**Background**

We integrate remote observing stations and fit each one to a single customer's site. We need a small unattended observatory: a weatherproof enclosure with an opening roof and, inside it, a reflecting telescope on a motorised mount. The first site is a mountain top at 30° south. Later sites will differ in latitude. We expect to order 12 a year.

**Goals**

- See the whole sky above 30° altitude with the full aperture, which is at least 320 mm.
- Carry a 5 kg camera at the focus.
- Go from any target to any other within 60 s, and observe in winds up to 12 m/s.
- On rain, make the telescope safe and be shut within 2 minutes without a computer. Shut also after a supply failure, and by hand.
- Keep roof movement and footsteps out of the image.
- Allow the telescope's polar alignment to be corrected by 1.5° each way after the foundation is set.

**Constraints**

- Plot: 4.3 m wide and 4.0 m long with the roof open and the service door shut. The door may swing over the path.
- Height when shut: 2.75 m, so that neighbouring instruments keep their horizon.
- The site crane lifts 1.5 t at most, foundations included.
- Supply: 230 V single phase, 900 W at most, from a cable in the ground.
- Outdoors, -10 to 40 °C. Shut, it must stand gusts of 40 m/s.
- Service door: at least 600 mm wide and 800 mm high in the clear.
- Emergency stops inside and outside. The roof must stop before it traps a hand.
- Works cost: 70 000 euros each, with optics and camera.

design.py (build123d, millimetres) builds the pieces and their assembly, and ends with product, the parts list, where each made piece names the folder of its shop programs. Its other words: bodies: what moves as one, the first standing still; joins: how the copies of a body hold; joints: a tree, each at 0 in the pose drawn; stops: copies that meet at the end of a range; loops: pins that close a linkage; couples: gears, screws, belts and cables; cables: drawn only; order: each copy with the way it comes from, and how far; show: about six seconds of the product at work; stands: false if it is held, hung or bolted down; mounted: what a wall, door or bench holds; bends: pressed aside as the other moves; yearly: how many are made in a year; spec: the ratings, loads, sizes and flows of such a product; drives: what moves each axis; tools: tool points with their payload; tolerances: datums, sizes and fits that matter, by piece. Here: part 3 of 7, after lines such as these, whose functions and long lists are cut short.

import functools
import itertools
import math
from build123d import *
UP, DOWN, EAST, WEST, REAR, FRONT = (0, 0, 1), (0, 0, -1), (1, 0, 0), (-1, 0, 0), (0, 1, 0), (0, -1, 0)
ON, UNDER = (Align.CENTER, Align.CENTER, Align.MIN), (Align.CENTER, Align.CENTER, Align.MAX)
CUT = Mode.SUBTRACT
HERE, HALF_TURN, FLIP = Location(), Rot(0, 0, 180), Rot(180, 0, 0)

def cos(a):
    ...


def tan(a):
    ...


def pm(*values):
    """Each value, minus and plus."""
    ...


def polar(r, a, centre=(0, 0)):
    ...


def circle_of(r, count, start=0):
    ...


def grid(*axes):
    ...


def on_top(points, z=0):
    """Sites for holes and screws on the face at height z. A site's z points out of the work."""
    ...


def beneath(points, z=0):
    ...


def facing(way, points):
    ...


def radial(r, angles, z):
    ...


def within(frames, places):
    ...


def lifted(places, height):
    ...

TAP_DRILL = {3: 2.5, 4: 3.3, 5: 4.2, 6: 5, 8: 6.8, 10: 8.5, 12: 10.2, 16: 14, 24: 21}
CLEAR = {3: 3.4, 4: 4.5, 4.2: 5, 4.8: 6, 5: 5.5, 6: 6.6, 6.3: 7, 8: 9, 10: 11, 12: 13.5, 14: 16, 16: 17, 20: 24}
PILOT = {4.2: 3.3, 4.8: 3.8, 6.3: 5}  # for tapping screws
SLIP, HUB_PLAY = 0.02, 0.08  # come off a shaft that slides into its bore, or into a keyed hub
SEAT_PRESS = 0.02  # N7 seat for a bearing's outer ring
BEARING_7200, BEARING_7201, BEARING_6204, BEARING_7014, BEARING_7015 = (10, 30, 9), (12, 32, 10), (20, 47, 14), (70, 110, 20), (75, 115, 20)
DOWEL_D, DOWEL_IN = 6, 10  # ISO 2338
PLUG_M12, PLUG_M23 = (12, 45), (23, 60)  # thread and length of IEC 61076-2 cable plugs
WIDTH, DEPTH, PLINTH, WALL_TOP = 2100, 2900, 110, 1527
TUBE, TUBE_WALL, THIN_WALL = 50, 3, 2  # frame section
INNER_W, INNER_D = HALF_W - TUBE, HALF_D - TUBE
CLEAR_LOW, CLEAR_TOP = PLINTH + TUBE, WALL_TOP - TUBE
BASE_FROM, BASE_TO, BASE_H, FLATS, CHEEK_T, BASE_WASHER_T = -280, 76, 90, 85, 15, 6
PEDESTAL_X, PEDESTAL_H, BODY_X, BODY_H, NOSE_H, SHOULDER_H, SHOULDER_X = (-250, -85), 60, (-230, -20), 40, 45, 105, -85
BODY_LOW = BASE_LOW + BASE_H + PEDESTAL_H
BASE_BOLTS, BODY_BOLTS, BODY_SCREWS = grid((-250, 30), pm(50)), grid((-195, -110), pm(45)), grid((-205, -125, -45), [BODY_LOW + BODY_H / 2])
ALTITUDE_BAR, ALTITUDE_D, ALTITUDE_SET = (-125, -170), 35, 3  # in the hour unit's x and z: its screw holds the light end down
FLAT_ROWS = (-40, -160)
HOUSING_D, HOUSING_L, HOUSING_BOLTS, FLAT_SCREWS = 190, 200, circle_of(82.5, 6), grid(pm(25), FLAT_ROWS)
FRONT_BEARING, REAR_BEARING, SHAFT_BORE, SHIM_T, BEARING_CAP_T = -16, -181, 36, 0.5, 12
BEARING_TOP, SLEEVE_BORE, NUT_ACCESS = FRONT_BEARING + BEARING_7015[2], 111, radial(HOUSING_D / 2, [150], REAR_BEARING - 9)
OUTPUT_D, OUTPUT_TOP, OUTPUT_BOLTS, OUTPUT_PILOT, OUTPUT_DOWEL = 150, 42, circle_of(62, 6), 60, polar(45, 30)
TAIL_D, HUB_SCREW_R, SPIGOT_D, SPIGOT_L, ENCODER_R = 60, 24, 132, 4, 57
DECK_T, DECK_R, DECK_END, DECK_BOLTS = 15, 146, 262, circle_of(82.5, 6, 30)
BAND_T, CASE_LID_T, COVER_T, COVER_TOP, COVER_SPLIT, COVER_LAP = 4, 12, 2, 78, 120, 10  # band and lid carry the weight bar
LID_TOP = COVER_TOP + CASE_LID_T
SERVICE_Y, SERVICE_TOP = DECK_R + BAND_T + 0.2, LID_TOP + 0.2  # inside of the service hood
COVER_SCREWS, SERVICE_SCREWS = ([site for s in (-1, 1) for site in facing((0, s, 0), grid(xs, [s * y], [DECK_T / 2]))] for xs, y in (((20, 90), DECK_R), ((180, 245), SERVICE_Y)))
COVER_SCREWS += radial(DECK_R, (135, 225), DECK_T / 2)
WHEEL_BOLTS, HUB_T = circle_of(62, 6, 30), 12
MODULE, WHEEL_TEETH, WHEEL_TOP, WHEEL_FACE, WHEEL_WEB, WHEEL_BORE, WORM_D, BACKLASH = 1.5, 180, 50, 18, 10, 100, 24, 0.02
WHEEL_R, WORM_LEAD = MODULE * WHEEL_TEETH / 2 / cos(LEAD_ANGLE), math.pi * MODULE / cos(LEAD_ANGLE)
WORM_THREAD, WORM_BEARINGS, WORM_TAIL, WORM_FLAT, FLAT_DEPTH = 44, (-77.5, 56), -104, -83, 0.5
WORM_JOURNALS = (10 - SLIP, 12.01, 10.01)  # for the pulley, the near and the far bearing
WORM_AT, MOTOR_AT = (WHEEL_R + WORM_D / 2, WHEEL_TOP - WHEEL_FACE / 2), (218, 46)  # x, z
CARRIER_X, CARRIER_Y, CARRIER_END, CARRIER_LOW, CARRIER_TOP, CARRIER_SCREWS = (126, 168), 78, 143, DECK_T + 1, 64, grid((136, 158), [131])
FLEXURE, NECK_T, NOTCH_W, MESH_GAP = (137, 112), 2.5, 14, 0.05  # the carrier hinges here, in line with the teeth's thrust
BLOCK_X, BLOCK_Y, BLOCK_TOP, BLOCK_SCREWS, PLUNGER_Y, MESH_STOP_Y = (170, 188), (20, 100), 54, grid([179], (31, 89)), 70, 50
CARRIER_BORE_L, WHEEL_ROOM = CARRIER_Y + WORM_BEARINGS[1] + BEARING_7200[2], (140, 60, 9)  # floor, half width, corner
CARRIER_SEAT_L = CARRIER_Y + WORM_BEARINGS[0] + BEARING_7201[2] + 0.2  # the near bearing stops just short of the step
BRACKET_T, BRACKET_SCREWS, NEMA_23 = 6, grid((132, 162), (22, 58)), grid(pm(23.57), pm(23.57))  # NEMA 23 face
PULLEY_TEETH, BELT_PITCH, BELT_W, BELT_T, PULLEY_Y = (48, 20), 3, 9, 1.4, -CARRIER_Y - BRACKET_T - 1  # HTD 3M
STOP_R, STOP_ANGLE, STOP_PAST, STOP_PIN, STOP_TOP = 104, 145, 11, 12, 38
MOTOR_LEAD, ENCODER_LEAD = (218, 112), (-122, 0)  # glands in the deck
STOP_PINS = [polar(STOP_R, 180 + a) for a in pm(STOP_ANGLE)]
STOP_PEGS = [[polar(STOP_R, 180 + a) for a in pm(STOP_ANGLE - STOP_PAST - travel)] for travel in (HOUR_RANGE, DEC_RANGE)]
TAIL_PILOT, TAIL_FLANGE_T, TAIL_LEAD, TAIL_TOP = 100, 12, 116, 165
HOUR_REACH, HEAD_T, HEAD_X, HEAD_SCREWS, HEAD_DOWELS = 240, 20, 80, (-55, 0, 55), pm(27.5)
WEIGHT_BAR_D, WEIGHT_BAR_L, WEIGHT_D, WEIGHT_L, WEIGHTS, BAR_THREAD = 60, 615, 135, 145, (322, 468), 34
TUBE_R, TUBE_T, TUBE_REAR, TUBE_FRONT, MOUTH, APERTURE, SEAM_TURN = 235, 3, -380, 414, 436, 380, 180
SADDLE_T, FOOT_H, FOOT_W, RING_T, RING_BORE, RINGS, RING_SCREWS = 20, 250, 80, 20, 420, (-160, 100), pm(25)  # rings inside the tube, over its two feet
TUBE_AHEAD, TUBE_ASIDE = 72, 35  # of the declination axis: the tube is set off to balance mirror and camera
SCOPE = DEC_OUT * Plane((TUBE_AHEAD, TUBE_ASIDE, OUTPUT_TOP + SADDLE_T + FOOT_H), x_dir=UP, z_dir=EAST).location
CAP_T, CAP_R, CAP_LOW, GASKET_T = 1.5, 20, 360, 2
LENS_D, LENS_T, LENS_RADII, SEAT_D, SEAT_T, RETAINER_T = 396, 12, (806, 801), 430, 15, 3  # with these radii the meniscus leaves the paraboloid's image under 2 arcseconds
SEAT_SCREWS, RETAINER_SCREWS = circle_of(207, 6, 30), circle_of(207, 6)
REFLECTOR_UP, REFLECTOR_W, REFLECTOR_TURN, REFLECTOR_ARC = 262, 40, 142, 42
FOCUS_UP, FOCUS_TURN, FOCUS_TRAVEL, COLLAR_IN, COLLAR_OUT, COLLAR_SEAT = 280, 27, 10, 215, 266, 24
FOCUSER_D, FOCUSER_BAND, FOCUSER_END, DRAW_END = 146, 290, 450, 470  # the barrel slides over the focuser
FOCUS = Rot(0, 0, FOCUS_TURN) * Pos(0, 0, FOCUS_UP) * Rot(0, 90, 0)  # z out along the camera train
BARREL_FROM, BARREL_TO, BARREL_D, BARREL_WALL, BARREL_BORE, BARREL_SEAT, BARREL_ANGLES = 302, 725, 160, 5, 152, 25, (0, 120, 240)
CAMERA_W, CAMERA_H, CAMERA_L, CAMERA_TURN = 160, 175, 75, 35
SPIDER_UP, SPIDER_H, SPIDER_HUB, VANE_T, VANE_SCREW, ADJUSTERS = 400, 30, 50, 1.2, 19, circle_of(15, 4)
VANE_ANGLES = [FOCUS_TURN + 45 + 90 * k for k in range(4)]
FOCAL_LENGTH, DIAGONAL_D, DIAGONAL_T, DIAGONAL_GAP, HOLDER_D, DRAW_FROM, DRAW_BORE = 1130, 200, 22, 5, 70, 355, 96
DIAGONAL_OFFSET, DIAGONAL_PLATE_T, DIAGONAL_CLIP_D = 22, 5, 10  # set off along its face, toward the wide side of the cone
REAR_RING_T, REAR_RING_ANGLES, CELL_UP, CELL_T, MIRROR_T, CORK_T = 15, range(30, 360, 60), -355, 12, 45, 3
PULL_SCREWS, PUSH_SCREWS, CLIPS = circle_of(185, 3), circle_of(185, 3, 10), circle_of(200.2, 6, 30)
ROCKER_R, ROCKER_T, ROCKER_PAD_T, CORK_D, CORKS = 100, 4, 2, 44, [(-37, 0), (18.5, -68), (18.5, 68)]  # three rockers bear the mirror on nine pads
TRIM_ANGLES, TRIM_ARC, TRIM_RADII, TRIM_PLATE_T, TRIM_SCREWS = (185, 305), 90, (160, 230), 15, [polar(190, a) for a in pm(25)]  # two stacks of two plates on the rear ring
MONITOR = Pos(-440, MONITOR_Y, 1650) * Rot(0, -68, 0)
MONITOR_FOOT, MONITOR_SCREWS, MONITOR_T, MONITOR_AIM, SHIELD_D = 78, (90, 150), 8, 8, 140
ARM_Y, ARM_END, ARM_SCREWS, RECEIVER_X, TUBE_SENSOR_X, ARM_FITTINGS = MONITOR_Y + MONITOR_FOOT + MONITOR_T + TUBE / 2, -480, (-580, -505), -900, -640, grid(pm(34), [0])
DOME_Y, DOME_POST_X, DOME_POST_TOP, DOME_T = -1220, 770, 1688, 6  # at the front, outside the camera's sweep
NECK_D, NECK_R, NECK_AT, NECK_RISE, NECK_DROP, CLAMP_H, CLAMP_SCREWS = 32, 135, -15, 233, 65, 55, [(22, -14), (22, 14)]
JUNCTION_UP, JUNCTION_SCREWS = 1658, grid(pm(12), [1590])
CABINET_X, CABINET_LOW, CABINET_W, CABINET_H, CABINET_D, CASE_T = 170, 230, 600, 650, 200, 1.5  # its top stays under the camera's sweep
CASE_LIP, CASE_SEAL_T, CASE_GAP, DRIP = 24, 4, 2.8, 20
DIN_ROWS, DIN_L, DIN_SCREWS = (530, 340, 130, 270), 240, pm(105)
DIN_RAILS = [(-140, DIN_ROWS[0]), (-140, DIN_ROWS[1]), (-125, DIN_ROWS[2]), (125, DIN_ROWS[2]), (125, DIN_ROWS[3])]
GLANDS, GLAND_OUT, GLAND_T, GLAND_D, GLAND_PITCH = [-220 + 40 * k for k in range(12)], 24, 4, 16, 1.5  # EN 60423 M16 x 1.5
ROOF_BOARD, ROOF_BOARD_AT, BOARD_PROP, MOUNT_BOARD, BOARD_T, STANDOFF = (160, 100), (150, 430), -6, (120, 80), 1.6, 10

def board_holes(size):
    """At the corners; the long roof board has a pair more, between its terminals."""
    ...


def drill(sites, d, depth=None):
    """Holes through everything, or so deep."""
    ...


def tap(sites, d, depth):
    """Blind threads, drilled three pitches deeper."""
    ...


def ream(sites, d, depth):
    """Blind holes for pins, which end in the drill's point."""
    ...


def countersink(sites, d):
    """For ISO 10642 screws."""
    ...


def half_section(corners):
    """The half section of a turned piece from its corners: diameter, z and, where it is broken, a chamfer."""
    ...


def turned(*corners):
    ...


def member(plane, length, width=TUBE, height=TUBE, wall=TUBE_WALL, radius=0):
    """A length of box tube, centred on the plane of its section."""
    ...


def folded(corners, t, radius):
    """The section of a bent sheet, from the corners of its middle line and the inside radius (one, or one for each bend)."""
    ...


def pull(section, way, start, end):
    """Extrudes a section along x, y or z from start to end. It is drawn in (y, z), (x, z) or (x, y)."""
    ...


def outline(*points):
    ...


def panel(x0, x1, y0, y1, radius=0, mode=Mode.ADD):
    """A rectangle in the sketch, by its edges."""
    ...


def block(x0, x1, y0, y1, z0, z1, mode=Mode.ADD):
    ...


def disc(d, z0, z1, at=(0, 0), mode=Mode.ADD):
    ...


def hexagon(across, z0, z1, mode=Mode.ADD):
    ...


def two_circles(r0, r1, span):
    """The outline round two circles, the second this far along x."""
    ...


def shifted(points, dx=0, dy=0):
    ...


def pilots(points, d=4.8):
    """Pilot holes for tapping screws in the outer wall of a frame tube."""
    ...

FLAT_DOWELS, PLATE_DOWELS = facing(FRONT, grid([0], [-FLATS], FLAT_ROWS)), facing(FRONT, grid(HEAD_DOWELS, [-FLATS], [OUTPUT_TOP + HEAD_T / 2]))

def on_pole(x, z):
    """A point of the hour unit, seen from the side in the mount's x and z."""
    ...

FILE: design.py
def make_base_cheek():
    """Low under the head's sweep. The housing pivots on its lower front screw; the other three run in slots for the altitude setting."""
    pivot, heel = Vector(*on_pole(*FLAT_SCREWS[2])), 8 - HOUSING_L
    with BuildPart() as p:
        with BuildSketch() as s:
            Polygon((BODY_X[0], BODY_LOW), (BODY_X[1], BODY_LOW), (BODY_X[1], BODY_LOW + NOSE_H), (SHOULDER_X, BODY_LOW + SHOULDER_H), on_pole(92, 14), on_pole(45, -10), on_pole(-55, -10),
                    on_pole(ALTITUDE_BAR[0] - 22, ALTITUDE_BAR[1] + 25), on_pole(ALTITUDE_BAR[0] - 22, heel), on_pole(95, heel), align=None)
            fillet(s.vertices(), 10)
            for screw in FLAT_SCREWS[:2] + FLAT_SCREWS[3:]:
                arm = Vector(*on_pole(*screw)) - pivot
                SlotArc(Edge.make_three_point_arc(*(pivot + arm.rotate(Axis.Z, a) for a in (-ALTITUDE_SET, 0, ALTITUDE_SET))), CLEAR[10], mode=CUT)
        extrude(amount=CHEEK_T)
        drill(on_top(BODY_SCREWS + [on_pole(*FLAT_SCREWS[2]), on_pole(*ALTITUDE_BAR)]), CLEAR[10])
    return p.part


def make_altitude_bar():
    with BuildPart() as p:
        turned((0, -FLATS), (ALTITUDE_D, -FLATS, 0.5), (ALTITUDE_D, FLATS, 0.5), (0, FLATS))
        tap([Pos(0, 0, FLATS), Pos(0, 0, -FLATS) * FLIP], 10, 18)
        drill(radial(0, [0], 0), 12)
    return p.part


def make_axis_housing():
    """The rear bearing passes the larger front seat and the relief freely. The tail is bored for the lock nut's socket, and a side hole reaches its set screw."""
    front, rear, seat, end = BEARING_7015[1] - SEAT_PRESS, BEARING_7014[1] - SEAT_PRESS, REAR_BEARING + BEARING_7014[2], -HOUSING_L - SPIGOT_L
    with BuildPart() as p:
        turned((front, 0, 1), (HOUSING_D, 0, 1), (HOUSING_D, -HOUSING_L, 1), (SPIGOT_D - 0.05, -HOUSING_L), (SPIGOT_D - 0.05, end, 0.5), (106, end, 0.5), (106, REAR_BEARING - 5),
               (100, REAR_BEARING - 5), (100, REAR_BEARING), (rear, REAR_BEARING), (rear, seat - 2), (SLEEVE_BORE, seat), (SLEEVE_BORE, FRONT_BEARING - 1), (front, FRONT_BEARING - 1))
        for side in (-1, 1):
            block(-60, 60, *sorted((side * FLATS, side * HOUSING_D)), -HOUSING_L, 0, CUT)
            tap(facing((0, side, 0), [(x, side * FLATS, z) for x, z in FLAT_SCREWS]), 10, 18)
        tap(on_top(HOUSING_BOLTS) + beneath(HOUSING_BOLTS, -HOUSING_L), 8, 18)
        tap(beneath(circle_of(ENCODER_R, 6), end), 4, 10)
        ream(FLAT_DOWELS, DOWEL_D, DOWEL_IN)
        drill(NUT_ACCESS, TAP_DRILL[8], 45)
        drill(NUT_ACCESS, 8, 12)
    return p.part


def make_bearing_cap():
    """It centres on the front bearing and holds it in through a shim."""
    register, depth = BEARING_7015[1] + 0.1, BEARING_TOP + SHIM_T
    with BuildPart() as p:
        turned((register, 0, 0.5), (HOUSING_D, 0, 0.5), (HOUSING_D, BEARING_CAP_T, 1), (104, BEARING_CAP_T, 0.5), (104, depth), (register, depth))
        countersink(on_top(HOUSING_BOLTS, BEARING_CAP_T), 8)
    return p.part


def sleeve(inside, outside):
    """The two are faced to one length, so that the lock nut gives the bearings the preload that they are ground for."""
    length = FRONT_BEARING - REAR_BEARING - BEARING_7014[2]
    with BuildPart() as p:
        turned((inside, 0, 0.5), (outside, 0, 0.5), (outside, length, 0.5), (inside, length, 0.5))
    return p.part


def make_outer_sleeve():
    return sleeve(101, SLEEVE_BORE - 0.2)


def make_inner_sleeve():
    return sleeve(70.2, 82)


def shim(inside, seat):
    """Peeled at assembly until the plate over it nips the outer rings by 0.02."""
    with BuildPart() as p:
        turned((inside, 0), (seat - 0.2, 0), (seat - 0.2, SHIM_T), (inside, SHIM_T))
    return p.part


def bearing_ring(inside, outside, width):
    with BuildPart() as p:
        turned((inside, 0, 0.3), (outside, 0, 0.3), (outside, width, 0.3), (inside, width, 0.3))
    return p.part


def inner_ring(bore, outside, width):
    return bearing_ring(bore, bore + 0.32 * (outside - bore), width)


def outer_ring(bore, outside, width):
    return bearing_ring(bore + 0.32 * (outside - bore) + 0.1, outside, width)


def thrust_ring(bore, outside, width, outer=False):
    """A ring of an angular contact bearing."""
    seat, gap = (outside, 0.1) if outer else (bore, 0)
    with BuildPart() as p:
        turned((seat, 0, 0.3), (bore + 0.5 * (outside - bore) + gap, 0), (bore + 0.2 * (outside - bore) + gap, width), (seat, width, 0.3))
    return p.part


SHAFT_THREAD, SHAFT_TAIL = (REAR_BEARING - 15, REAR_BEARING - 1), -HOUSING_L - WHEEL_TOP
HUB_BOLTS, HUB_DOWEL = circle_of(HUB_SCREW_R, 6, 30), (HUB_SCREW_R, 0)


def make_axis_shaft():
    """Hollow for the cables. The rear bearing slides, and a KMK14 lock nut on M70 x 2 preloads the pair."""
    seat, front, top, flange = BEARING_7014[0], BEARING_7015[0] + 0.02, BEARING_TOP, BEARING_CAP_T + 1.5
    with BuildPart() as p:
        turned((SHAFT_BORE, OUTPUT_TOP + 5, 2), (OUTPUT_PILOT - 0.04, OUTPUT_TOP + 5, 1), (OUTPUT_PILOT - 0.04, OUTPUT_TOP), (OUTPUT_D, OUTPUT_TOP, 1),
               (OUTPUT_D, flange, 0.5), (85, flange), (85, top), (front, top), (front, FRONT_BEARING + 0.5, 0.5),
               (seat - SLIP, FRONT_BEARING + 0.5), (seat - SLIP, SHAFT_THREAD[1] + 4), (67, SHAFT_THREAD[1] + 4), (67, SHAFT_THREAD[1]), (seat - SLIP, SHAFT_THREAD[1]),
               (seat - SLIP, SHAFT_THREAD[0], 1.5), (TAIL_D - 0.04, SHAFT_THREAD[0]), (TAIL_D - 0.04, SHAFT_TAIL, 0.5), (SHAFT_BORE, SHAFT_TAIL, 0.5))
        tap(on_top(OUTPUT_BOLTS, OUTPUT_TOP), 10, 19)
        tap(beneath(HUB_BOLTS, SHAFT_TAIL), 6, 16)
        ream(on_top([OUTPUT_DOWEL], OUTPUT_TOP) + beneath([HUB_DOWEL], SHAFT_TAIL), DOWEL_D, DOWEL_IN)
    return p.part


def make_wheel_hub():
    """It centres on the shaft's tail, and the wheel on it; screws and a dowel carry the torque."""
    low, top = WHEEL_TOP - WHEEL_WEB - 2, WHEEL_TOP + HUB_T
    with BuildPart() as p:
        turned((TAIL_D, low, 1), (WHEEL_BORE - SLIP, low, 1), (WHEEL_BORE - SLIP, WHEEL_TOP), (OUTPUT_D, WHEEL_TOP, 0.5), (OUTPUT_D, top, 1), (SHAFT_BORE, top, 1), (SHAFT_BORE, WHEEL_TOP), (TAIL_D, WHEEL_TOP))
        drill(on_top(HUB_BOLTS + OUTPUT_BOLTS, top), CLEAR[6], HUB_T)
        drill(on_top([HUB_DOWEL], top), DOWEL_D, HUB_T)
    return p.part


def make_lock_nut():
    with BuildPart() as p:
        turned((70, 0), (85, 0), (92, 3), (92, 12), (70, 12))
        with PolarLocations(46, 4):
            Box(7, 8, 12, align=ON, mode=CUT)
    return p.part


WORM_TIP, WORM_ROOT = WORM_D / 2 + MODULE, WORM_D / 2 - 1.25 * MODULE


def worm_gap(r):
    """Width of the worm's groove at radius r."""
    return WORM_LEAD / 2 + 2 * (r - WORM_D / 2) * tan(20)


def wheel_section(h):
    """The wheel's teeth this far above the worm's axis, where they lie in its groove."""
    def flanks(u):
        reach, r = math.hypot(u, h), WORM_AT[0] - u
        slope = tan(20) * u / reach - WORM_LEAD * abs(h) / math.tau / reach ** 2
        half = (worm_gap(reach) - BACKLASH) / 2 - (r - WHEEL_R) ** 2 / (2 * r * slope)
        return [(r, math.degrees((WORM_LEAD * math.atan2(h, u) / math.tau + side) / WHEEL_R)) for side in pm(half)]

    root, tip = flanks(math.sqrt((WORM_TIP + MODULE / 4) ** 2 - h ** 2)), flanks(max(math.sqrt((WORM_D / 2 - MODULE) ** 2 - h ** 2), WORM_D / 2 - 2 * MODULE))
    teeth = outline(*(polar(r, a + 360 * k / WHEEL_TEETH) for k in range(WHEEL_TEETH) for r, a in (root[0], *tip, root[1])))
    return Pos(0, 0, WORM_AT[1] + h) * teeth


WHEEL_TAPS = on_top(WHEEL_BOLTS, WHEEL_TOP), on_top(STOP_PEGS[0] + STOP_PEGS[1], WHEEL_TOP)


def make_worm_wheel():
    """Throated: it wraps 80 degrees of the worm and bears along lines. A tooth stands on +x. It has peg holes for either axis."""
    low = WHEEL_TOP - WHEEL_FACE
    with BuildPart() as p:
        loft([wheel_section(k * WHEEL_FACE / 4) for k in range(-2, 3)], clean=False)
        revolve(half_section([(0, low - 1), (240, low - 1), (240, WHEEL_TOP - WHEEL_WEB), (WHEEL_BORE, WHEEL_TOP - WHEEL_WEB), (WHEEL_BORE, WHEEL_TOP - 1),
                              (WHEEL_BORE + 4, WHEEL_TOP + 1), (0, WHEEL_TOP + 1)]), Axis.Z, mode=CUT)
        drill(WHEEL_TAPS[0], 6, WHEEL_FACE)
        drill(WHEEL_TAPS[1], 8, WHEEL_FACE)
    return p.part


def worm_blank(stock=0):
    """The stock on its journals is ground off after hardening."""
    near, far, half, width = *WORM_BEARINGS, WORM_THREAD / 2, BEARING_7201[2]
    tail, near_d, far_d = (d + stock for d in WORM_JOURNALS)
    edge = 0.5 + stock / 2
    with BuildPart() as p:
        turned((0, WORM_TAIL), (tail, WORM_TAIL, edge), (tail, near - 1), (near_d, near - 1, edge - 0.2), (near_d, near + width), (16, near + width), (16, -half), (2 * WORM_TIP, -half, 2),
               (2 * WORM_TIP, half, 2), (16, half), (16, far), (far_d, far), (far_d, far + width, edge), (0, far + width))
    return p.part


def make_worm():
    """One start, right hand; a groove lies on -x at z = 0."""
    out = WORM_TIP + 0.3
    groove = outline(*((r, 0, s * worm_gap(r) / 2) for r, s in ((WORM_ROOT, -1), (out, -1), (out, 1), (WORM_ROOT, 1))))
    turn = Solid.sweep(groove, Wire([Edge.make_helix(WORM_LEAD, WORM_LEAD, WORM_D / 2)]), is_frenet=True)
    with BuildPart() as p:
        add(worm_blank())
        block(-6, 6, -6, FLAT_DEPTH - 5, WORM_TAIL, WORM_FLAT, CUT)  # for the pulley's set screw
        for k in range(-5, 6):
            add(Pos(0, 0, (k - 0.5) * WORM_LEAD) * turn, mode=CUT, clean=False)
    return p.part


def cover_outline(r):
    return Face(Wire([Edge.make_three_point_arc((0, r), (-r, 0), (0, -r)), *Wire.make_polygon([(0, -r), (COVER_SPLIT, -r), (COVER_SPLIT, r), (0, r)], close=False).edges()]))


def make_deck():
    """Floor of the gear case. It centres on the housing's spigot."""
    with BuildPart() as p:
        pull(cover_outline(DECK_R), "z", 0, DECK_T)
        block(COVER_SPLIT, DECK_END, *pm(SERVICE_Y), 0, DECK_T)
        drill([HERE], SPIGOT_D)
        drill(on_top(DECK_BOLTS), CLEAR[8])
        drill(on_top(CARRIER_SCREWS + BLOCK_SCREWS), 8)
        drill(on_top(STOP_PINS), STOP_PIN)
        drill(on_top([MOTOR_LEAD, ENCODER_LEAD]), GLAND_D)
        tap(COVER_SCREWS, 6, 14)
        tap(SERVICE_SCREWS, 4, 10)
    return p.part


def make_stop_pin():
    with BuildPart() as p:
        turned((0, STOP_TOP - 40), (STOP_PIN + 0.08, STOP_TOP - 40, 1), (STOP_PIN + 0.08, STOP_TOP, 1), (0, STOP_TOP))
    return p.part


def make_stop_buffer():
    with BuildPart() as p:
        turned((STOP_PIN - 0.5, DECK_T), (20, DECK_T), (20, STOP_TOP), (STOP_PIN - 0.5, STOP_TOP))
    return p.part


def make_worm_carrier():
    """Screwed down by its foot alone: it swings on the thin neck, so that a spring keeps the worm in mesh. The worm slides in from the belt's end, with its bearings on."""
    axis = facing(FRONT, [(WORM_AT[0], -CARRIER_Y, WORM_AT[1])])
    with BuildPart() as p:
        block(*CARRIER_X, -CARRIER_Y, CARRIER_END, CARRIER_LOW, CARRIER_TOP)
        drill(axis, BEARING_7201[1] + 0.01, CARRIER_SEAT_L)
        drill(axis, BEARING_7200[1] + 0.01, CARRIER_BORE_L)
        drill(axis, 25, CARRIER_BORE_L + 2)
        with BuildSketch():
            panel(0, WHEEL_ROOM[0], *pm(WHEEL_ROOM[1]), WHEEL_ROOM[2])
            with Locations(shifted(grid(pm(NECK_T / 2 + 25), [0]), *FLEXURE)):
                SlotOverall(50, NOTCH_W)
        extrude(amount=CARRIER_TOP, mode=CUT)
        drill(on_top(CARRIER_SCREWS), CLEAR[8])
        tap(facing(FRONT, [(x, -CARRIER_Y, z) for x, z in BRACKET_SCREWS]), 5, 12)
    return p.part


def make_carrier_pad():
    """Keeps the carrier's swinging part off the deck."""
    with BuildPart() as p:
        block(*CARRIER_X, FLEXURE[1] + NOTCH_W / 2, CARRIER_END, DECK_T, CARRIER_LOW)
        drill(on_top(CARRIER_SCREWS), CLEAR[8])
    return p.part


PLUNGER_SITE, MESH_STOP_SITE = facing(EAST, grid([CARRIER_X[1]], (PLUNGER_Y, MESH_STOP_Y), [WORM_AT[1]]))


def make_spring_block():
    """Its plunger presses the worm into the wheel with 100 N, which bears 36 N m without play; past that the carrier meets the stop screw, 0.05 away."""
    with BuildPart() as p:
        block(*BLOCK_X, *BLOCK_Y, DECK_T, BLOCK_TOP)
        drill(on_top(BLOCK_SCREWS), CLEAR[8])
        drill([PLUNGER_SITE], 16)
        drill([MESH_STOP_SITE], 6)
    return p.part


def make_spring_plunger():
    """z = 0 at the tip of its pin, which is pushed in."""
    with BuildPart() as p:
        turned((0, 0), (7, 0, 1), (7, 1.5), (16, 1.5, 1), (16, 36, 1), (0, 36))
        hexagon(8, 30, 36, CUT)
    return p.part


def make_motor_plate():
    """Also the cap of the worm's near bearing. The slots tension the belt."""
    with BuildPart() as p:
        with BuildSketch():
            panel(CARRIER_X[0] - 1, MOTOR_AT[0] + 35, CARRIER_LOW, COVER_TOP - 2, 3)
            with Locations(MOTOR_AT):
                SlotCenterToCenter(4, 38.4, mode=CUT)  # NEMA 23 pilot
                with Locations(NEMA_23):
                    SlotCenterToCenter(4, 5, mode=CUT)
        extrude(amount=BRACKET_T)
        drill(on_top([WORM_AT]), 25)
        drill(on_top(BRACKET_SCREWS), CLEAR[5])
    return p.part


STEPPER_SOCKET = Pos(0, 15, -115) * FLIP


def make_stepper():
    with BuildPart() as p:
        Box(57, 57, 115, align=UNDER)
        chamfer(p.edges().filter_by(Axis.Z), 2)
        disc(38.1, 0, 1.6)
        disc(40, -100, 0, mode=CUT)
        disc(38.1, -2, 1.6)
        disc(44, -3, 0)
        disc(8.1, -5, 2, mode=CUT)
        drill(on_top(NEMA_23), 4, 10)
        drill([STEPPER_SOCKET], PLUG_M12[0], 9)
    return p.part


def make_stepper_rotor():
    with BuildPart() as p:
        turned((0, -99.9), (39.6, -99.9), (39.6, -3.1), (8, -3.1), (8, 26, 0.5), (0, 26))
        block(-5, 5, 4 - FLAT_DEPTH, 5, 6, 26, CUT)
    return p.part


PULLEY_R = [teeth * BELT_PITCH / math.pi / 2 - BELT_T / 2 for teeth in PULLEY_TEETH]
PULLEY_HUBS, PULLEY_BORES = (26, 18), (10, 8)
PULLEY_SCREWS = [radial(hub / 2, [90], 3.5) for hub in PULLEY_HUBS]
BELT_SPAN = math.dist(WORM_AT, MOTOR_AT)

def pulley(k):
    d, bore, hub = 2 * PULLEY_R[k], PULLEY_BORES[k], PULLEY_HUBS[k]
    with BuildPart() as p:
        turned((bore, 0), (hub, 0), (hub, 7), (d + 4, 7), (d + 4, 8), (d, 8), (d, 9 + BELT_W), (d + 4, 9 + BELT_W), (d + 4, 10 + BELT_W), (bore, 10 + BELT_W))
        drill(PULLEY_SCREWS[k], 4, hub / 2)
    return p.part


def make_belt():
    with BuildPart() as p:
        pull(two_circles(PULLEY_R[0] + BELT_T, PULLEY_R[1] + BELT_T, BELT_SPAN), "z", 0, BELT_W)
        extrude(two_circles(*PULLEY_R, BELT_SPAN), amount=BELT_W, both=True, mode=CUT)
    return p.part


def make_cover_band():
    r = DECK_R + BAND_T / 2
    with BuildPart() as p:
        pull(folded([(COVER_SPLIT, r), (-r, r), (-r, -r), (COVER_SPLIT, -r)], BAND_T, DECK_R), "z", 0, COVER_TOP)
        drill(COVER_SCREWS, CLEAR[6], 2 * BAND_T)
    return p.part


def make_service_hood():
    """Covers worm, belt and motor. It laps the fixed cover, and comes off with the telescope in place."""
    y, top = SERVICE_Y + COVER_T / 2, SERVICE_TOP + COVER_T / 2
    with BuildPart() as p:
        pull(folded([(-y, 0), (-y, top), (y, top), (y, 0)], COVER_T, COVER_T), "x", COVER_SPLIT - COVER_LAP, DECK_END)
        drill(SERVICE_SCREWS, CLEAR[4], 5)
    return p.part


def make_cover_end():
    with BuildPart() as p:
        block(DECK_END, DECK_END + COVER_T, *pm(SERVICE_Y + COVER_T), 0, SERVICE_TOP + COVER_T)
        fillet(p.edges().filter_by(Axis.X).group_by(Axis.Z)[-1], 2 * COVER_T)
    return p.part


def make_cover_lid():
    with BuildPart() as p:
        pull(cover_outline(DECK_R + BAND_T / 2), "z", COVER_TOP, LID_TOP)
        drill(on_top([(0, 0)], LID_TOP), TAIL_PILOT)
        drill(on_top(OUTPUT_BOLTS, LID_TOP), 8)
    return p.part


ENCODER_TOP, ENCODER_SCREWS, ENCODER_HEAD = SPIGOT_L + 12, circle_of(ENCODER_R, 6, 30), (-63, 0, 24)


def make_encoder_stator():
    with BuildPart() as p:
        turned((82, SPIGOT_L), (126, SPIGOT_L), (126, ENCODER_TOP, 1), (82, ENCODER_TOP))
        block(ENCODER_HEAD[0], -44, -10, 10, ENCODER_TOP - 2, ENCODER_HEAD[2] + 5)
        drill(on_top(ENCODER_SCREWS), CLEAR[4])
    return p.part


def make_encoder_rotor():
    with BuildPart() as p:
        turned((TAIL_D, SPIGOT_L), (81, SPIGOT_L), (81, ENCODER_TOP + 2, 0.5), (TAIL_D, ENCODER_TOP + 2))
    return p.part


def make_tail_cover():
    """Its M24 hole takes the weight bar, or passes the cables."""
    pilot, flange, floor = LID_TOP - 4, LID_TOP + TAIL_FLANGE_T, TAIL_LEAD + 14
    with BuildPart() as p:
        turned((70, pilot, 1), (TAIL_PILOT - 0.5, pilot, 1), (TAIL_PILOT - 0.5, LID_TOP), (OUTPUT_D, LID_TOP, 1), (OUTPUT_D, flange, 1), (100, flange), (100, floor + 10), (70, floor + 25),
               (70, TAIL_TOP, 1), (24, TAIL_TOP), (24, floor), (70, floor))
        drill(on_top(OUTPUT_BOLTS, flange), CLEAR[8], TAIL_FLANGE_T)
        drill(radial(40, [270], TAIL_LEAD), 22, 15)
    return p.part


def make_head_plate():
    with BuildPart() as p:
        block(*pm(HEAD_X), *pm(FLATS), OUTPUT_TOP, OUTPUT_TOP + HEAD_T)
        drill([HERE], OUTPUT_PILOT)
        drill(on_top([OUTPUT_DOWEL]), DOWEL_D)
        ream(PLATE_DOWELS, DOWEL_D, DOWEL_IN)
        drill(on_top(OUTPUT_BOLTS, OUTPUT_TOP), CLEAR[10], HEAD_T)
        for side in (-1, 1):
            tap(facing((0, side, 0), grid(HEAD_SCREWS, [side * FLATS], [OUTPUT_TOP + HEAD_T / 2])), 8, 17)
    return p.part


def make_head_cheek():
    """The front one is dowelled to head plate and housing, and sets the two axes square; the rear one finds its place."""
    with BuildPart() as p:
        with BuildSketch() as s:
            panel(*pm(HEAD_X), OUTPUT_TOP, HOUR_REACH + 45)
            fillet(s.vertices().group_by(Axis.Y)[-1], 20)
            panel(-35, 35, 85, 135, 20, CUT)  # for the cables
        extrude(amount=CHEEK_T)
        drill(on_top(grid(HEAD_SCREWS, [OUTPUT_TOP + HEAD_T / 2])), CLEAR[8])
        drill(on_top([(z + HOUSING_L / 2, HOUR_REACH + x) for x, z in FLAT_SCREWS]), CLEAR[10])
        drill(on_top(grid(HEAD_DOWELS, [OUTPUT_TOP + HEAD_T / 2]) + [(z + HOUSING_L / 2, HOUR_REACH) for z in FLAT_ROWS]), DOWEL_D)
    return p.part


def make_weight_bar():
    with BuildPart() as p:
        turned((0, -BAR_THREAD), (24, -BAR_THREAD, 2), (24, -6), (19.5, -6), (19.5, 0), (WEIGHT_BAR_D, 0, 0.5), (WEIGHT_BAR_D, WEIGHT_BAR_L, 1), (0, WEIGHT_BAR_L))
        tap([Pos(0, 0, WEIGHT_BAR_L)], 10, 24)
        drill(radial(0, [0], 30), 12)  # for a tommy bar
    return p.part


def make_weight():
    with BuildPart() as p:
        turned((WEIGHT_BAR_D + 0.3, 0, 1), (WEIGHT_D, 0, 4), (WEIGHT_D, WEIGHT_L, 4), (WEIGHT_BAR_D + 0.3, WEIGHT_L, 1))
        drill(radial(WEIGHT_D / 2, [0], WEIGHT_L / 2), 12, WEIGHT_D / 2)
        drill(radial(WEIGHT_D / 2, [0], WEIGHT_L / 2), 20, 14)
    return p.part


def make_saddle():
    """A bar under the tube's two feet, widened over the shaft's flange."""
    with BuildPart() as p:
        with BuildSketch():
            panel(RINGS[0] - RING_T, RINGS[1] + RING_T, *pm(FOOT_W / 2), 10)
            Circle(OUTPUT_D / 2)
        extrude(amount=SADDLE_T)
        drill([HERE], OUTPUT_PILOT)
        drill(on_top([OUTPUT_DOWEL]), DOWEL_D)
        drill(on_top(OUTPUT_BOLTS), CLEAR[10])
        drill(on_top(grid(RINGS, RING_SCREWS)), CLEAR[8])
        drill(on_top(grid(RINGS, RING_SCREWS)), 15, 9)
    return p.part


# ====================================================================================================== telescope

REAR_RING_SCREWS = radial(TUBE_R, REAR_RING_ANGLES, TUBE_REAR + REAR_RING_T / 2)
CAP_IN, ROCKER_LOW = TUBE_R + 0.2, CELL_T + ROCKER_PAD_T
MIRROR_LOW = CELL_UP + ROCKER_LOW + ROCKER_T + CORK_T
BARREL_SCREWS = [radial(BARREL_D / 2, BARREL_ANGLES, z) for z in (DRAW_END + 12, BARREL_TO - 12)]
FOCUSER_SCREWS = radial(BARREL_D / 2, range(45, 360, 90), COLLAR_OUT - COLLAR_SEAT / 2)


def make_tube_ring():
    """Welded into the tube over a foot, it keeps the thin wall round and serves as a baffle."""
    with BuildPart() as p:
        disc(2 * (TUBE_R - TUBE_T) - 0.4, 0, RING_T)
        drill([HERE], RING_BORE)
    return p.part


def make_tube_foot():
    with BuildPart() as p:
        with BuildSketch():
            panel(-FOOT_H, -TUBE_R / 2, TUBE_ASIDE - FOOT_W / 2, TUBE_ASIDE + FOOT_W / 2)
            Circle(TUBE_R + 0.05, mode=CUT)
        extrude(amount=RING_T)
        drill(facing(WEST, [(-FOOT_H, TUBE_ASIDE + y, RING_T / 2) for y in RING_SCREWS]), 8)
    return p.part


def make_tube():
    half = BARREL_D / 2 + 0.1
    touch = math.sqrt((TUBE_R - TUBE_T) ** 2 - half ** 2)
    with BuildPart() as p:
        disc(2 * TUBE_R, TUBE_REAR, TUBE_FRONT)
        disc(2 * (TUBE_R - TUBE_T), TUBE_REAR, TUBE_FRONT, mode=CUT)
        drill(REAR_RING_SCREWS + radial(TUBE_R, VANE_ANGLES, SPIDER_UP), CLEAR[5], 5)
        loft([FOCUS * Pos(0, 0, out) * Face(Wire([Edge.make_ellipse(half, half * out / touch)])) for out in (200, TUBE_R + 5)], mode=CUT)  # cut in the flat, so square to the wall
    return p.part


def make_front_cap():
    top, side = MOUTH - CAP_T / 2, CAP_IN + CAP_T / 2
    with BuildPart() as p:
        revolve(Plane.XZ * folded([(APERTURE / 2, top), (side, top), (side, CAP_LOW)], CAP_T, CAP_R), Axis.Z)
        drill(radial(side, VANE_ANGLES, SPIDER_UP), CLEAR[5], 5)
        drill(on_top(SEAT_SCREWS, top), CLEAR[4], 5)
    return p.part


def make_lens_seat():
    """Stands round the corrector on the cap; the retainer squeezes the two gaskets by a quarter."""
    with BuildPart() as p:
        disc(SEAT_D, 0, SEAT_T)
        drill([HERE], LENS_D + 1.5)
        drill(on_top(SEAT_SCREWS + RETAINER_SCREWS), 4)
    return p.part


def make_lens_retainer():
    """With it off, the corrector lifts out and leaves the diagonal's screws free."""
    with BuildPart() as p:
        disc(SEAT_D, 0, RETAINER_T)
        drill([HERE], APERTURE)
        drill(on_top(RETAINER_SCREWS), CLEAR[4])
    return p.part


def make_lens_gasket():
    with BuildPart() as p:
        turned((APERTURE + 1, 0), (LENS_D + 1, 0), (LENS_D + 1, GASKET_T), (APERTURE + 1, GASKET_T))
    return p.part


def make_corrector():
    r = APERTURE / 2 - 3
    outer, inner = (radius - math.sqrt(radius ** 2 - r ** 2) for radius in LENS_RADII)
    with BuildPart() as p:
        with BuildSketch(Plane.XZ):
            with BuildLine():
                Polyline((r, LENS_T), (LENS_D / 2, LENS_T), (LENS_D / 2, 0), (r, 0))
                TangentArc((0, LENS_T + outer), (r, LENS_T), tangent=(1, 0))
                TangentArc((0, inner), (r, 0), tangent=(1, 0))
                Line((0, inner), (0, LENS_T + outer))
            make_face()
        revolve(axis=Axis.Z)
    return p.part


def make_park_reflector():
    with BuildPart() as p:
        revolve(half_section([(2 * TUBE_R + d, z) for d, z in ((0, 0), (1, 0), (1, REFLECTOR_W), (0, REFLECTOR_W))]), Axis.Z, REFLECTOR_ARC)
    return p.part


def make_focuser_collar():
    seat = COLLAR_OUT - COLLAR_SEAT - 0.5
    with BuildPart() as p:
        turned((FOCUSER_D - 6, COLLAR_IN), (BARREL_D, COLLAR_IN, 1), (BARREL_D, COLLAR_OUT, 0.5), (FOCUSER_D, COLLAR_OUT, 0.5), (FOCUSER_D, seat), (FOCUSER_D - 6, seat))
        drill(FOCUSER_SCREWS, CLEAR[6], 9)
    return p.part


FOCUSER_SOCKET = radial(BARREL_D / 2, [270], (COLLAR_OUT + FOCUSER_BAND) / 2)
CAMERA_SOCKETS = within([Rot(0, 0, CAMERA_TURN)], facing(FRONT, grid(pm(20), [-CAMERA_W / 2], [BARREL_TO + CAMERA_L / 2])))


def make_focuser():
    """Motor and screw lie in its wall."""
    low, spigot_d = COLLAR_OUT - COLLAR_SEAT, FOCUSER_D - 0.2
    with BuildPart() as p:
        turned((110.1, low), (spigot_d, low, 1), (spigot_d, COLLAR_OUT), (BARREL_D, COLLAR_OUT), (BARREL_D, FOCUSER_BAND, 1), (FOCUSER_D, FOCUSER_BAND), (FOCUSER_D, FOCUSER_END, 3), (110.1, FOCUSER_END),
               (110.1, 420 + FOCUS_TRAVEL), (122, 420 + FOCUS_TRAVEL), (122, 410 - FOCUS_TRAVEL), (110.1, 410 - FOCUS_TRAVEL))
        drill(FOCUSER_SOCKET, PLUG_M12[0], 9)
        drill(FOCUSER_SCREWS, 6, 20)
    return p.part


def make_draw_tube():
    with BuildPart() as p:
        turned((DRAW_BORE, DRAW_FROM), (110, DRAW_FROM), (110, 410), (121.5, 410), (121.5, 420), (110, 420), (110, DRAW_END),
               (BARREL_BORE - 0.2, DRAW_END), (BARREL_BORE - 0.2, DRAW_END + BARREL_SEAT, 1), (DRAW_BORE, DRAW_END + BARREL_SEAT))
        drill(BARREL_SCREWS[0], 5, 16)
    return p.part


def make_extender():
    """A negative lens group that screws into the draw tube's mouth."""
    with BuildPart() as p:
        turned((0, 4), (86, 4), (86, -4), (104, -4, 1), (104, 0), (DRAW_BORE, 0), (DRAW_BORE, 30, 1), (86, 30), (86, 26), (0, 26))
    return p.part


def make_camera_barrel():
    """It moves with the draw tube, and reaches back over the focuser to the collar's line."""
    bore, low, high = BARREL_D - 2 * BARREL_WALL, DRAW_END + BARREL_SEAT, BARREL_TO - BARREL_SEAT - 0.5
    with BuildPart() as p:
        turned((BARREL_BORE, BARREL_FROM, 0.5), (BARREL_D, BARREL_FROM, 0.5), (BARREL_D, BARREL_TO, 0.5), (BARREL_BORE, BARREL_TO, 0.5),
               (BARREL_BORE, high), (bore, high), (bore, low), (BARREL_BORE, low))
        drill(BARREL_SCREWS[0] + BARREL_SCREWS[1], CLEAR[5], 6)
    return p.part


def make_camera():
    end = BARREL_TO + CAMERA_L
    with BuildPart() as p:
        with BuildSketch(Plane.XY.offset(BARREL_TO)):
            RectangleRounded(CAMERA_H, CAMERA_W, 12, rotation=CAMERA_TURN)
        extrude(amount=CAMERA_L)
        turned((0, BARREL_TO), (BARREL_BORE - 0.2, BARREL_TO), (BARREL_BORE - 0.2, BARREL_TO - BARREL_SEAT, 1), (70, BARREL_TO - BARREL_SEAT), (70, BARREL_TO - 5), (0, BARREL_TO - 5))
        with BuildSketch(Plane.XY.offset(end - 15)):  # seam of the end plate
            Rectangle(CAMERA_H + 2, CAMERA_W + 2, rotation=CAMERA_TURN)
            RectangleRounded(CAMERA_H - 2, CAMERA_W - 2, 11, rotation=CAMERA_TURN, mode=CUT)
        extrude(amount=1.5, mode=CUT)
        drill(CAMERA_SOCKETS, PLUG_M12[0], 9)
        with Locations(Pos(0, 0, end) * Rot(0, 0, CAMERA_TURN)), GridLocations(14, 1, 7, 1):  # cooler vents
            Box(7, 100, 8, mode=CUT)
        drill(BARREL_SCREWS[1], 5, 16)
    return p.part


HUB_SCREWS = [Rot(0, 0, 90 * k) * site for k in range(4) for site in facing(EAST, [(SPIDER_HUB / 2, VANE_SCREW, 0)])]
VANE_OUT = TUBE_R - TUBE_T - 0.3 - VANE_T


def make_spider_hub():
    with BuildPart() as p:
        Box(SPIDER_HUB, SPIDER_HUB, SPIDER_H)
        drill([HERE], CLEAR[8])
        drill(on_top(ADJUSTERS), 5)
        drill(on_top(ADJUSTERS, SPIDER_H / 2), 6.5, SPIDER_H / 2)
        tap(HUB_SCREWS, 5, 9)
    return p.part


def make_vane():
    near, far = SPIDER_HUB / 2 + VANE_T / 2, VANE_OUT + VANE_T / 2
    with BuildPart() as p:
        pull(folded([(near, 27), (near, 10), (far, 10), (far, -10)], VANE_T, VANE_T), "z", *pm(SPIDER_H / 2))
        drill(facing(EAST, [(near, VANE_SCREW, 0), (far, 0, 0)]), CLEAR[5], 3)
    return p.part


DIAGONAL_BACK = DIAGONAL_T + CORK_T - 0.5  # the pads press the glass against its clips
HOLDER_TOP, HOLDER_LOW = SPIDER_UP - SPIDER_H / 2 - DIAGONAL_GAP, FOCUS_UP + (DIAGONAL_BACK + DIAGONAL_PLATE_T) / cos(45)
CLIP_AT = polar(DIAGONAL_CLIP_D / 2 + 0.2, math.degrees(math.atan(1 / cos(45))), (DIAGONAL_D / 2, DIAGONAL_D / 2 * cos(45)))
DIAGONAL_CLIPS, DIAGONAL_PADS = grid(pm(CLIP_AT[0]), pm(CLIP_AT[1])), [(80, 0), (-60, 50), (-60, -50)]


def make_diagonal_holder():
    with BuildPart() as p:
        disc(HOLDER_D, HOLDER_LOW - 40, HOLDER_TOP)
        split(bisect_by=Plane((0, 0, HOLDER_LOW), z_dir=(-1, 0, 1)))
        tap([Pos(0, 0, HOLDER_TOP)], 8, 19)
    return p.part


def make_diagonal():
    with BuildPart() as p:
        with BuildSketch():
            Ellipse(DIAGONAL_D / 2 / cos(45), DIAGONAL_D / 2)
        extrude(amount=DIAGONAL_T)
    return p.part


def make_diagonal_plate():
    with BuildPart() as p:
        with BuildSketch():
            RectangleRounded(2 * CLIP_AT[0] + 16, 2 * CLIP_AT[1] + 16, 8)
        extrude(amount=DIAGONAL_PLATE_T)
        drill(on_top(DIAGONAL_CLIPS), 4)
    return p.part


def make_diagonal_clip():
    """z = 0 on the glass's face."""
    with BuildPart() as p:
        turned((CLEAR[4], -3), (20, -3, 0.5), (20, 0), (DIAGONAL_CLIP_D, 0), (DIAGONAL_CLIP_D, DIAGONAL_BACK, 0.5), (CLEAR[4], DIAGONAL_BACK))
    return p.part


def make_rear_ring():
    with BuildPart() as p:
        disc(2 * (TUBE_R - TUBE_T) - 0.4, TUBE_REAR, TUBE_REAR + REAR_RING_T)
        drill([HERE], 320, -TUBE_REAR)
        drill(on_top(PULL_SCREWS, TUBE_REAR), CLEAR[8], REAR_RING_T)
        drill(on_top(PUSH_SCREWS, TUBE_REAR) + within([Rot(0, 0, a) for a in TRIM_ANGLES], on_top(TRIM_SCREWS, TUBE_REAR)), 8, REAR_RING_T)
        tap(lifted(REAR_RING_SCREWS, -TUBE_T - 0.2), 5, 12)
    return p.part


def make_trim_weight():
    """Balances the declination axis against camera and window."""
    with BuildPart() as p:
        with BuildSketch() as s:
            Circle(TRIM_RADII[1])
            Circle(TRIM_RADII[0], mode=CUT)
            Polygon((0, 0), *(polar(2 * TRIM_RADII[1], a) for a in pm(TRIM_ARC / 2)), align=None, mode=Mode.INTERSECT)
            fillet(s.vertices(), 8)
        extrude(amount=TRIM_PLATE_T)
        drill(on_top(TRIM_SCREWS), CLEAR[8])
    return p.part


def make_mirror_cell():
    with BuildPart() as p:
        with BuildSketch():
            Circle(220)
            Circle(160, mode=CUT)
            Circle(75)
            with PolarLocations(115, 3):
                Rectangle(110, 50)
            Circle(45, mode=CUT)
        extrude(amount=CELL_T)
        drill(on_top(PULL_SCREWS), 8)
        drill(on_top(CLIPS), 6)
    return p.part


def make_rocker():
    """It tips on a rubber pad under its middle, so that its three cork pads bear alike."""
    with BuildPart() as p:
        with BuildSketch():
            Polygon(*CORKS, align=None)
            offset(amount=CORK_D / 2)
        extrude(amount=ROCKER_T)
    return p.part


def make_rocker_pad():
    with BuildPart() as p:
        disc(20, 0, ROCKER_PAD_T)
    return p.part


def make_cork_pad():
    with BuildPart() as p:
        disc(CORK_D, 0, CORK_T)
    return p.part


def make_mirror():
    """A paraboloid."""
    r = APERTURE / 2
    vertex = MIRROR_T - (r - 9) ** 2 / 4 / FOCAL_LENGTH
    with BuildPart() as p:
        with BuildSketch(Plane.XZ):
            with BuildLine():
                Polyline((0, vertex), (0, 0), (r, 0), (r, MIRROR_T), (r - 9, MIRROR_T))
                Bezier((0, vertex), ((r - 9) / 2, vertex), (r - 9, MIRROR_T))
            make_face()
        revolve(axis=Axis.Z)
    return p.part


CLIP_H = ROCKER_PAD_T + ROCKER_T + CORK_T + MIRROR_T + 6


def make_mirror_clip():
    with BuildPart() as p:
        turned((CLEAR[6], 0), (20, 0, 0.5), (20, CLIP_H - 5.9), (36, CLIP_H - 5.9), (36, CLIP_H, 1), (CLEAR[6], CLIP_H))
    return p.part


# ================================================================================= seeing monitor and dome camera

MONITOR_SITES = facing(REAR, grid([0], [MONITOR_FOOT], MONITOR_SCREWS))
MONITOR_SOCKET, SHIELD_FROM, SHIELD_TO = radial(SHIELD_D / 2, [180], 30), 235, 445
ARM_ROW, ARM_MIDDLE = WALL_TOP - TUBE / 2, (ARM_END - INNER_W) / 2
TUBE_SENSOR = Pos(TUBE_SENSOR_X, ARM_Y, WALL_TOP)


def make_monitor():
    """It stands still, and measures the seeing from the trails of the stars that drift through its field."""
    bore = SHIELD_D - 2 * TUBE_WALL - 0.2
    with BuildPart() as p:
        turned((0, 0), (SHIELD_D, 0, 6), (SHIELD_D, SHIELD_FROM), (bore, SHIELD_FROM), (bore, 275), (110, 275), (110, 268), (0, 268))
        block(-22, 22, 35, MONITOR_FOOT, 72, 168)
        drill(MONITOR_SITES, 8, 14)
        drill(MONITOR_SOCKET, PLUG_M12[0], 9)
    return p.part


def make_dew_shield():
    with BuildPart() as p:
        disc(SHIELD_D, SHIELD_FROM, SHIELD_TO)
        disc(SHIELD_D - 2 * TUBE_WALL, SHIELD_FROM, SHIELD_TO, mode=CUT)
    return p.part


def make_monitor_bracket():
    """Drawn in x and z. The monitor swings about the round hole, and is clamped in the slot."""
    pivot, far = (Vector(at.X, at.Z) for at in ((MONITOR * site).position for site in MONITOR_SITES))
    with BuildPart() as p:
        with BuildSketch() as s:
            Polygon((ARM_END - 120, CLEAR_TOP), (ARM_END, CLEAR_TOP), (ARM_END, pivot.Y + 15), (ARM_END - 120, far.Y + 35), align=None)
            fillet(s.vertices(), 10)
            SlotArc(Edge.make_three_point_arc(*(pivot + (far - pivot).rotate(Axis.Z, a) for a in (-MONITOR_AIM, 0, MONITOR_AIM))), CLEAR[8], mode=CUT)
        extrude(amount=MONITOR_T)
        drill([Pos(pivot)], CLEAR[8])
        drill(on_top(grid(ARM_SCREWS, [ARM_ROW])), CLEAR[6.3])
    return p.part


def make_monitor_arm():
    with BuildPart() as p:
        member(Plane.YZ, INNER_W + ARM_END)
        drill(facing(FRONT, [(x - ARM_MIDDLE, -TUBE / 2, 0) for x in ARM_SCREWS]), PILOT[6.3], 5)
        pilots([point for x in (RECEIVER_X, TUBE_SENSOR_X) for point in shifted(ARM_FITTINGS, x - ARM_MIDDLE)])
    return p.part


def arm_foot():
    block(-42, 42, -18, 18, 0, 4)
    drill(on_top(ARM_FITTINGS), CLEAR[4.8])


def make_edge_receiver():
    with BuildPart() as p:
        arm_foot()
        block(-26, 26, -18, 18, 4, 50)
        disc(8, 50, 120)
    return p.part


def make_tube_sensor():
    """Aimed in its holder at the reflector, which it sees only with the declination axis at park."""
    eye = Vector(0, 0, 40)
    target = (SCOPE * Pos(*polar(TUBE_R, REFLECTOR_TURN), REFLECTOR_UP)).position - TUBE_SENSOR.position
    with BuildPart() as p:
        arm_foot()
        block(-16, 16, -12, 12, 4, 56)
        with Locations(facing(target - eye, [eye])):
            Cylinder(9, 64)
    return p.part


DOME_POST_W, DOME_ARM_FROM = 90, DOME_POST_X - 45
DOME_TOP, NECK_LOW = DOME_POST_TOP + DOME_T, 20
NECK_SET_SCREW = facing(FRONT, [(NECK_AT, -TUBE / 2, 38)])
DOME_SET_SCREWS = radial(30, (-90, 30), 13)


def make_dome_arm():
    with BuildPart() as p:
        member(Plane.YZ, INNER_W - DOME_ARM_FROM)
    return p.part


def make_dome_post():
    with BuildPart() as p:
        member(Plane.XY.offset((WALL_TOP + DOME_POST_TOP) / 2), DOME_POST_TOP - WALL_TOP, DOME_POST_W)
        drill(facing(WEST, [(-DOME_POST_W / 2, 0, JUNCTION_UP)]), 18, 5)
        drill(facing(WEST, [(-DOME_POST_W / 2, x, z) for x, z in JUNCTION_SCREWS]), PILOT[4.8], 5)
    return p.part


def make_dome_cap():
    with BuildPart() as p:
        Box(DOME_POST_W, TUBE, DOME_T, align=ON)
        drill(on_top([(NECK_AT, 0)]), 18)
        drill(on_top(CLAMP_SCREWS), 6)
    return p.part


def make_neck_clamp():
    with BuildPart() as p:
        Box(DOME_POST_W - 4, TUBE, CLAMP_H, align=ON)
        drill(on_top([(NECK_AT, 0)]), 18)
        disc(NECK_D + 0.3, NECK_LOW, CLAMP_H, (NECK_AT, 0), CUT)
        drill(on_top(CLAMP_SCREWS), CLEAR[6])
        drill(NECK_SET_SCREW, 8, 12)
    return p.part


def make_gooseneck():
    with BuildPart() as p:
        with BuildLine(Plane.XZ):
            Line((0, 0), (0, NECK_RISE))
            ThreePointArc((0, NECK_RISE), (-NECK_R, NECK_RISE + NECK_R), (-2 * NECK_R, NECK_RISE))
            Line((-2 * NECK_R, NECK_RISE), (-2 * NECK_R, NECK_RISE - NECK_DROP))
        with BuildSketch():
            Circle(NECK_D / 2)
            Circle(NECK_D / 2 - 2, mode=CUT)
        sweep()
    return p.part


def make_dome_camera():
    """z = 0 at the floor of its socket."""
    with BuildPart() as p:
        turned((0, 0), (NECK_D + 0.3, 0), (NECK_D + 0.3, 25), (60, 25, 3), (60, -5), (116, -15), (122, -40), (172, -48, 6), (172, -128, 3), (0, -128))
        with Locations((0, 0, -126)):
            Sphere(76, arc_size2=0, align=(Align.CENTER, Align.CENTER, Align.MAX))
        drill(DOME_SET_SCREWS, 8, 16)
    return p.part


def make_junction_box():
    with BuildPart() as p:
        block(-35, 35, JUNCTION_UP - 48, JUNCTION_UP + 48, 0, 125)
        fillet(p.edges().filter_by(Axis.Z), 6)
        block(-24, 24, JUNCTION_UP - 80, JUNCTION_UP - 48, 0, 4)
        drill(on_top(JUNCTION_SCREWS), CLEAR[4.8])
    return p.part


# ==================================================================================== cabinet, rack and mount box

DIN_SITES = [point for rail in DIN_RAILS for point in shifted(grid(DIN_SCREWS, [0]), *rail)]
ROOF_BOARD_HOLES = shifted(board_holes(ROOF_BOARD), *ROOF_BOARD_AT)
# width, height, depth, and where the copies sit
SWITCHGEAR = {"Breaker": (36, 85, 70, grid((-238, -198), [DIN_ROWS[0]])), "Contactor": (45, 80, 85, grid((-152, -103), [DIN_ROWS[0]])), "Safety relay": (45, 100, 115, [(-52, DIN_ROWS[0])]),
              "Inverter": (72, 142, 130, grid((-200, -100), [DIN_ROWS[1]])), "Terminal strip": (230, 50, 45, DIN_RAILS[2:4]),
              "Control supply": (40, 125, 115, [(48, DIN_ROWS[3])]), "Fuse terminals": (32, 90, 80, [(90, DIN_ROWS[3])]), "Power supply": (63, 125, 115, [(160, DIN_ROWS[3])])}


def casing(width, depth):
    """Section of a sheet case: back, two sides, and lips for the lid's seal and screws."""
    x, back, front, edge = (width - CASE_T) / 2, CASE_T / 2, depth - CASE_T / 2, width / 2 - CASE_LIP
    return folded([(-edge, front), (-x, front), (-x, back), (x, back), (x, front), (edge, front)], CASE_T, CASE_T)


def case_lip(width, screws=()):
    """Joins the side lips at the top and at the bottom, so that the seal bears all round."""
    with BuildPart() as p:
        block(*pm(width / 2 - CASE_LIP), 0, CASE_LIP, -CASE_T, 0)
        if screws:
            drill(on_top(screws), PILOT[4.2])
    return p.part


def case_seal(width, height, screws):
    with BuildPart() as p:
        with BuildSketch():
            panel(*pm(width / 2 - 3), 2, height - 2, 3)
            panel(*pm(width / 2 - CASE_LIP), CASE_LIP, height - CASE_LIP, 3, CUT)
        extrude(amount=CASE_SEAL_T)
        drill(on_top(screws), CLEAR[4.2])
    return p.part
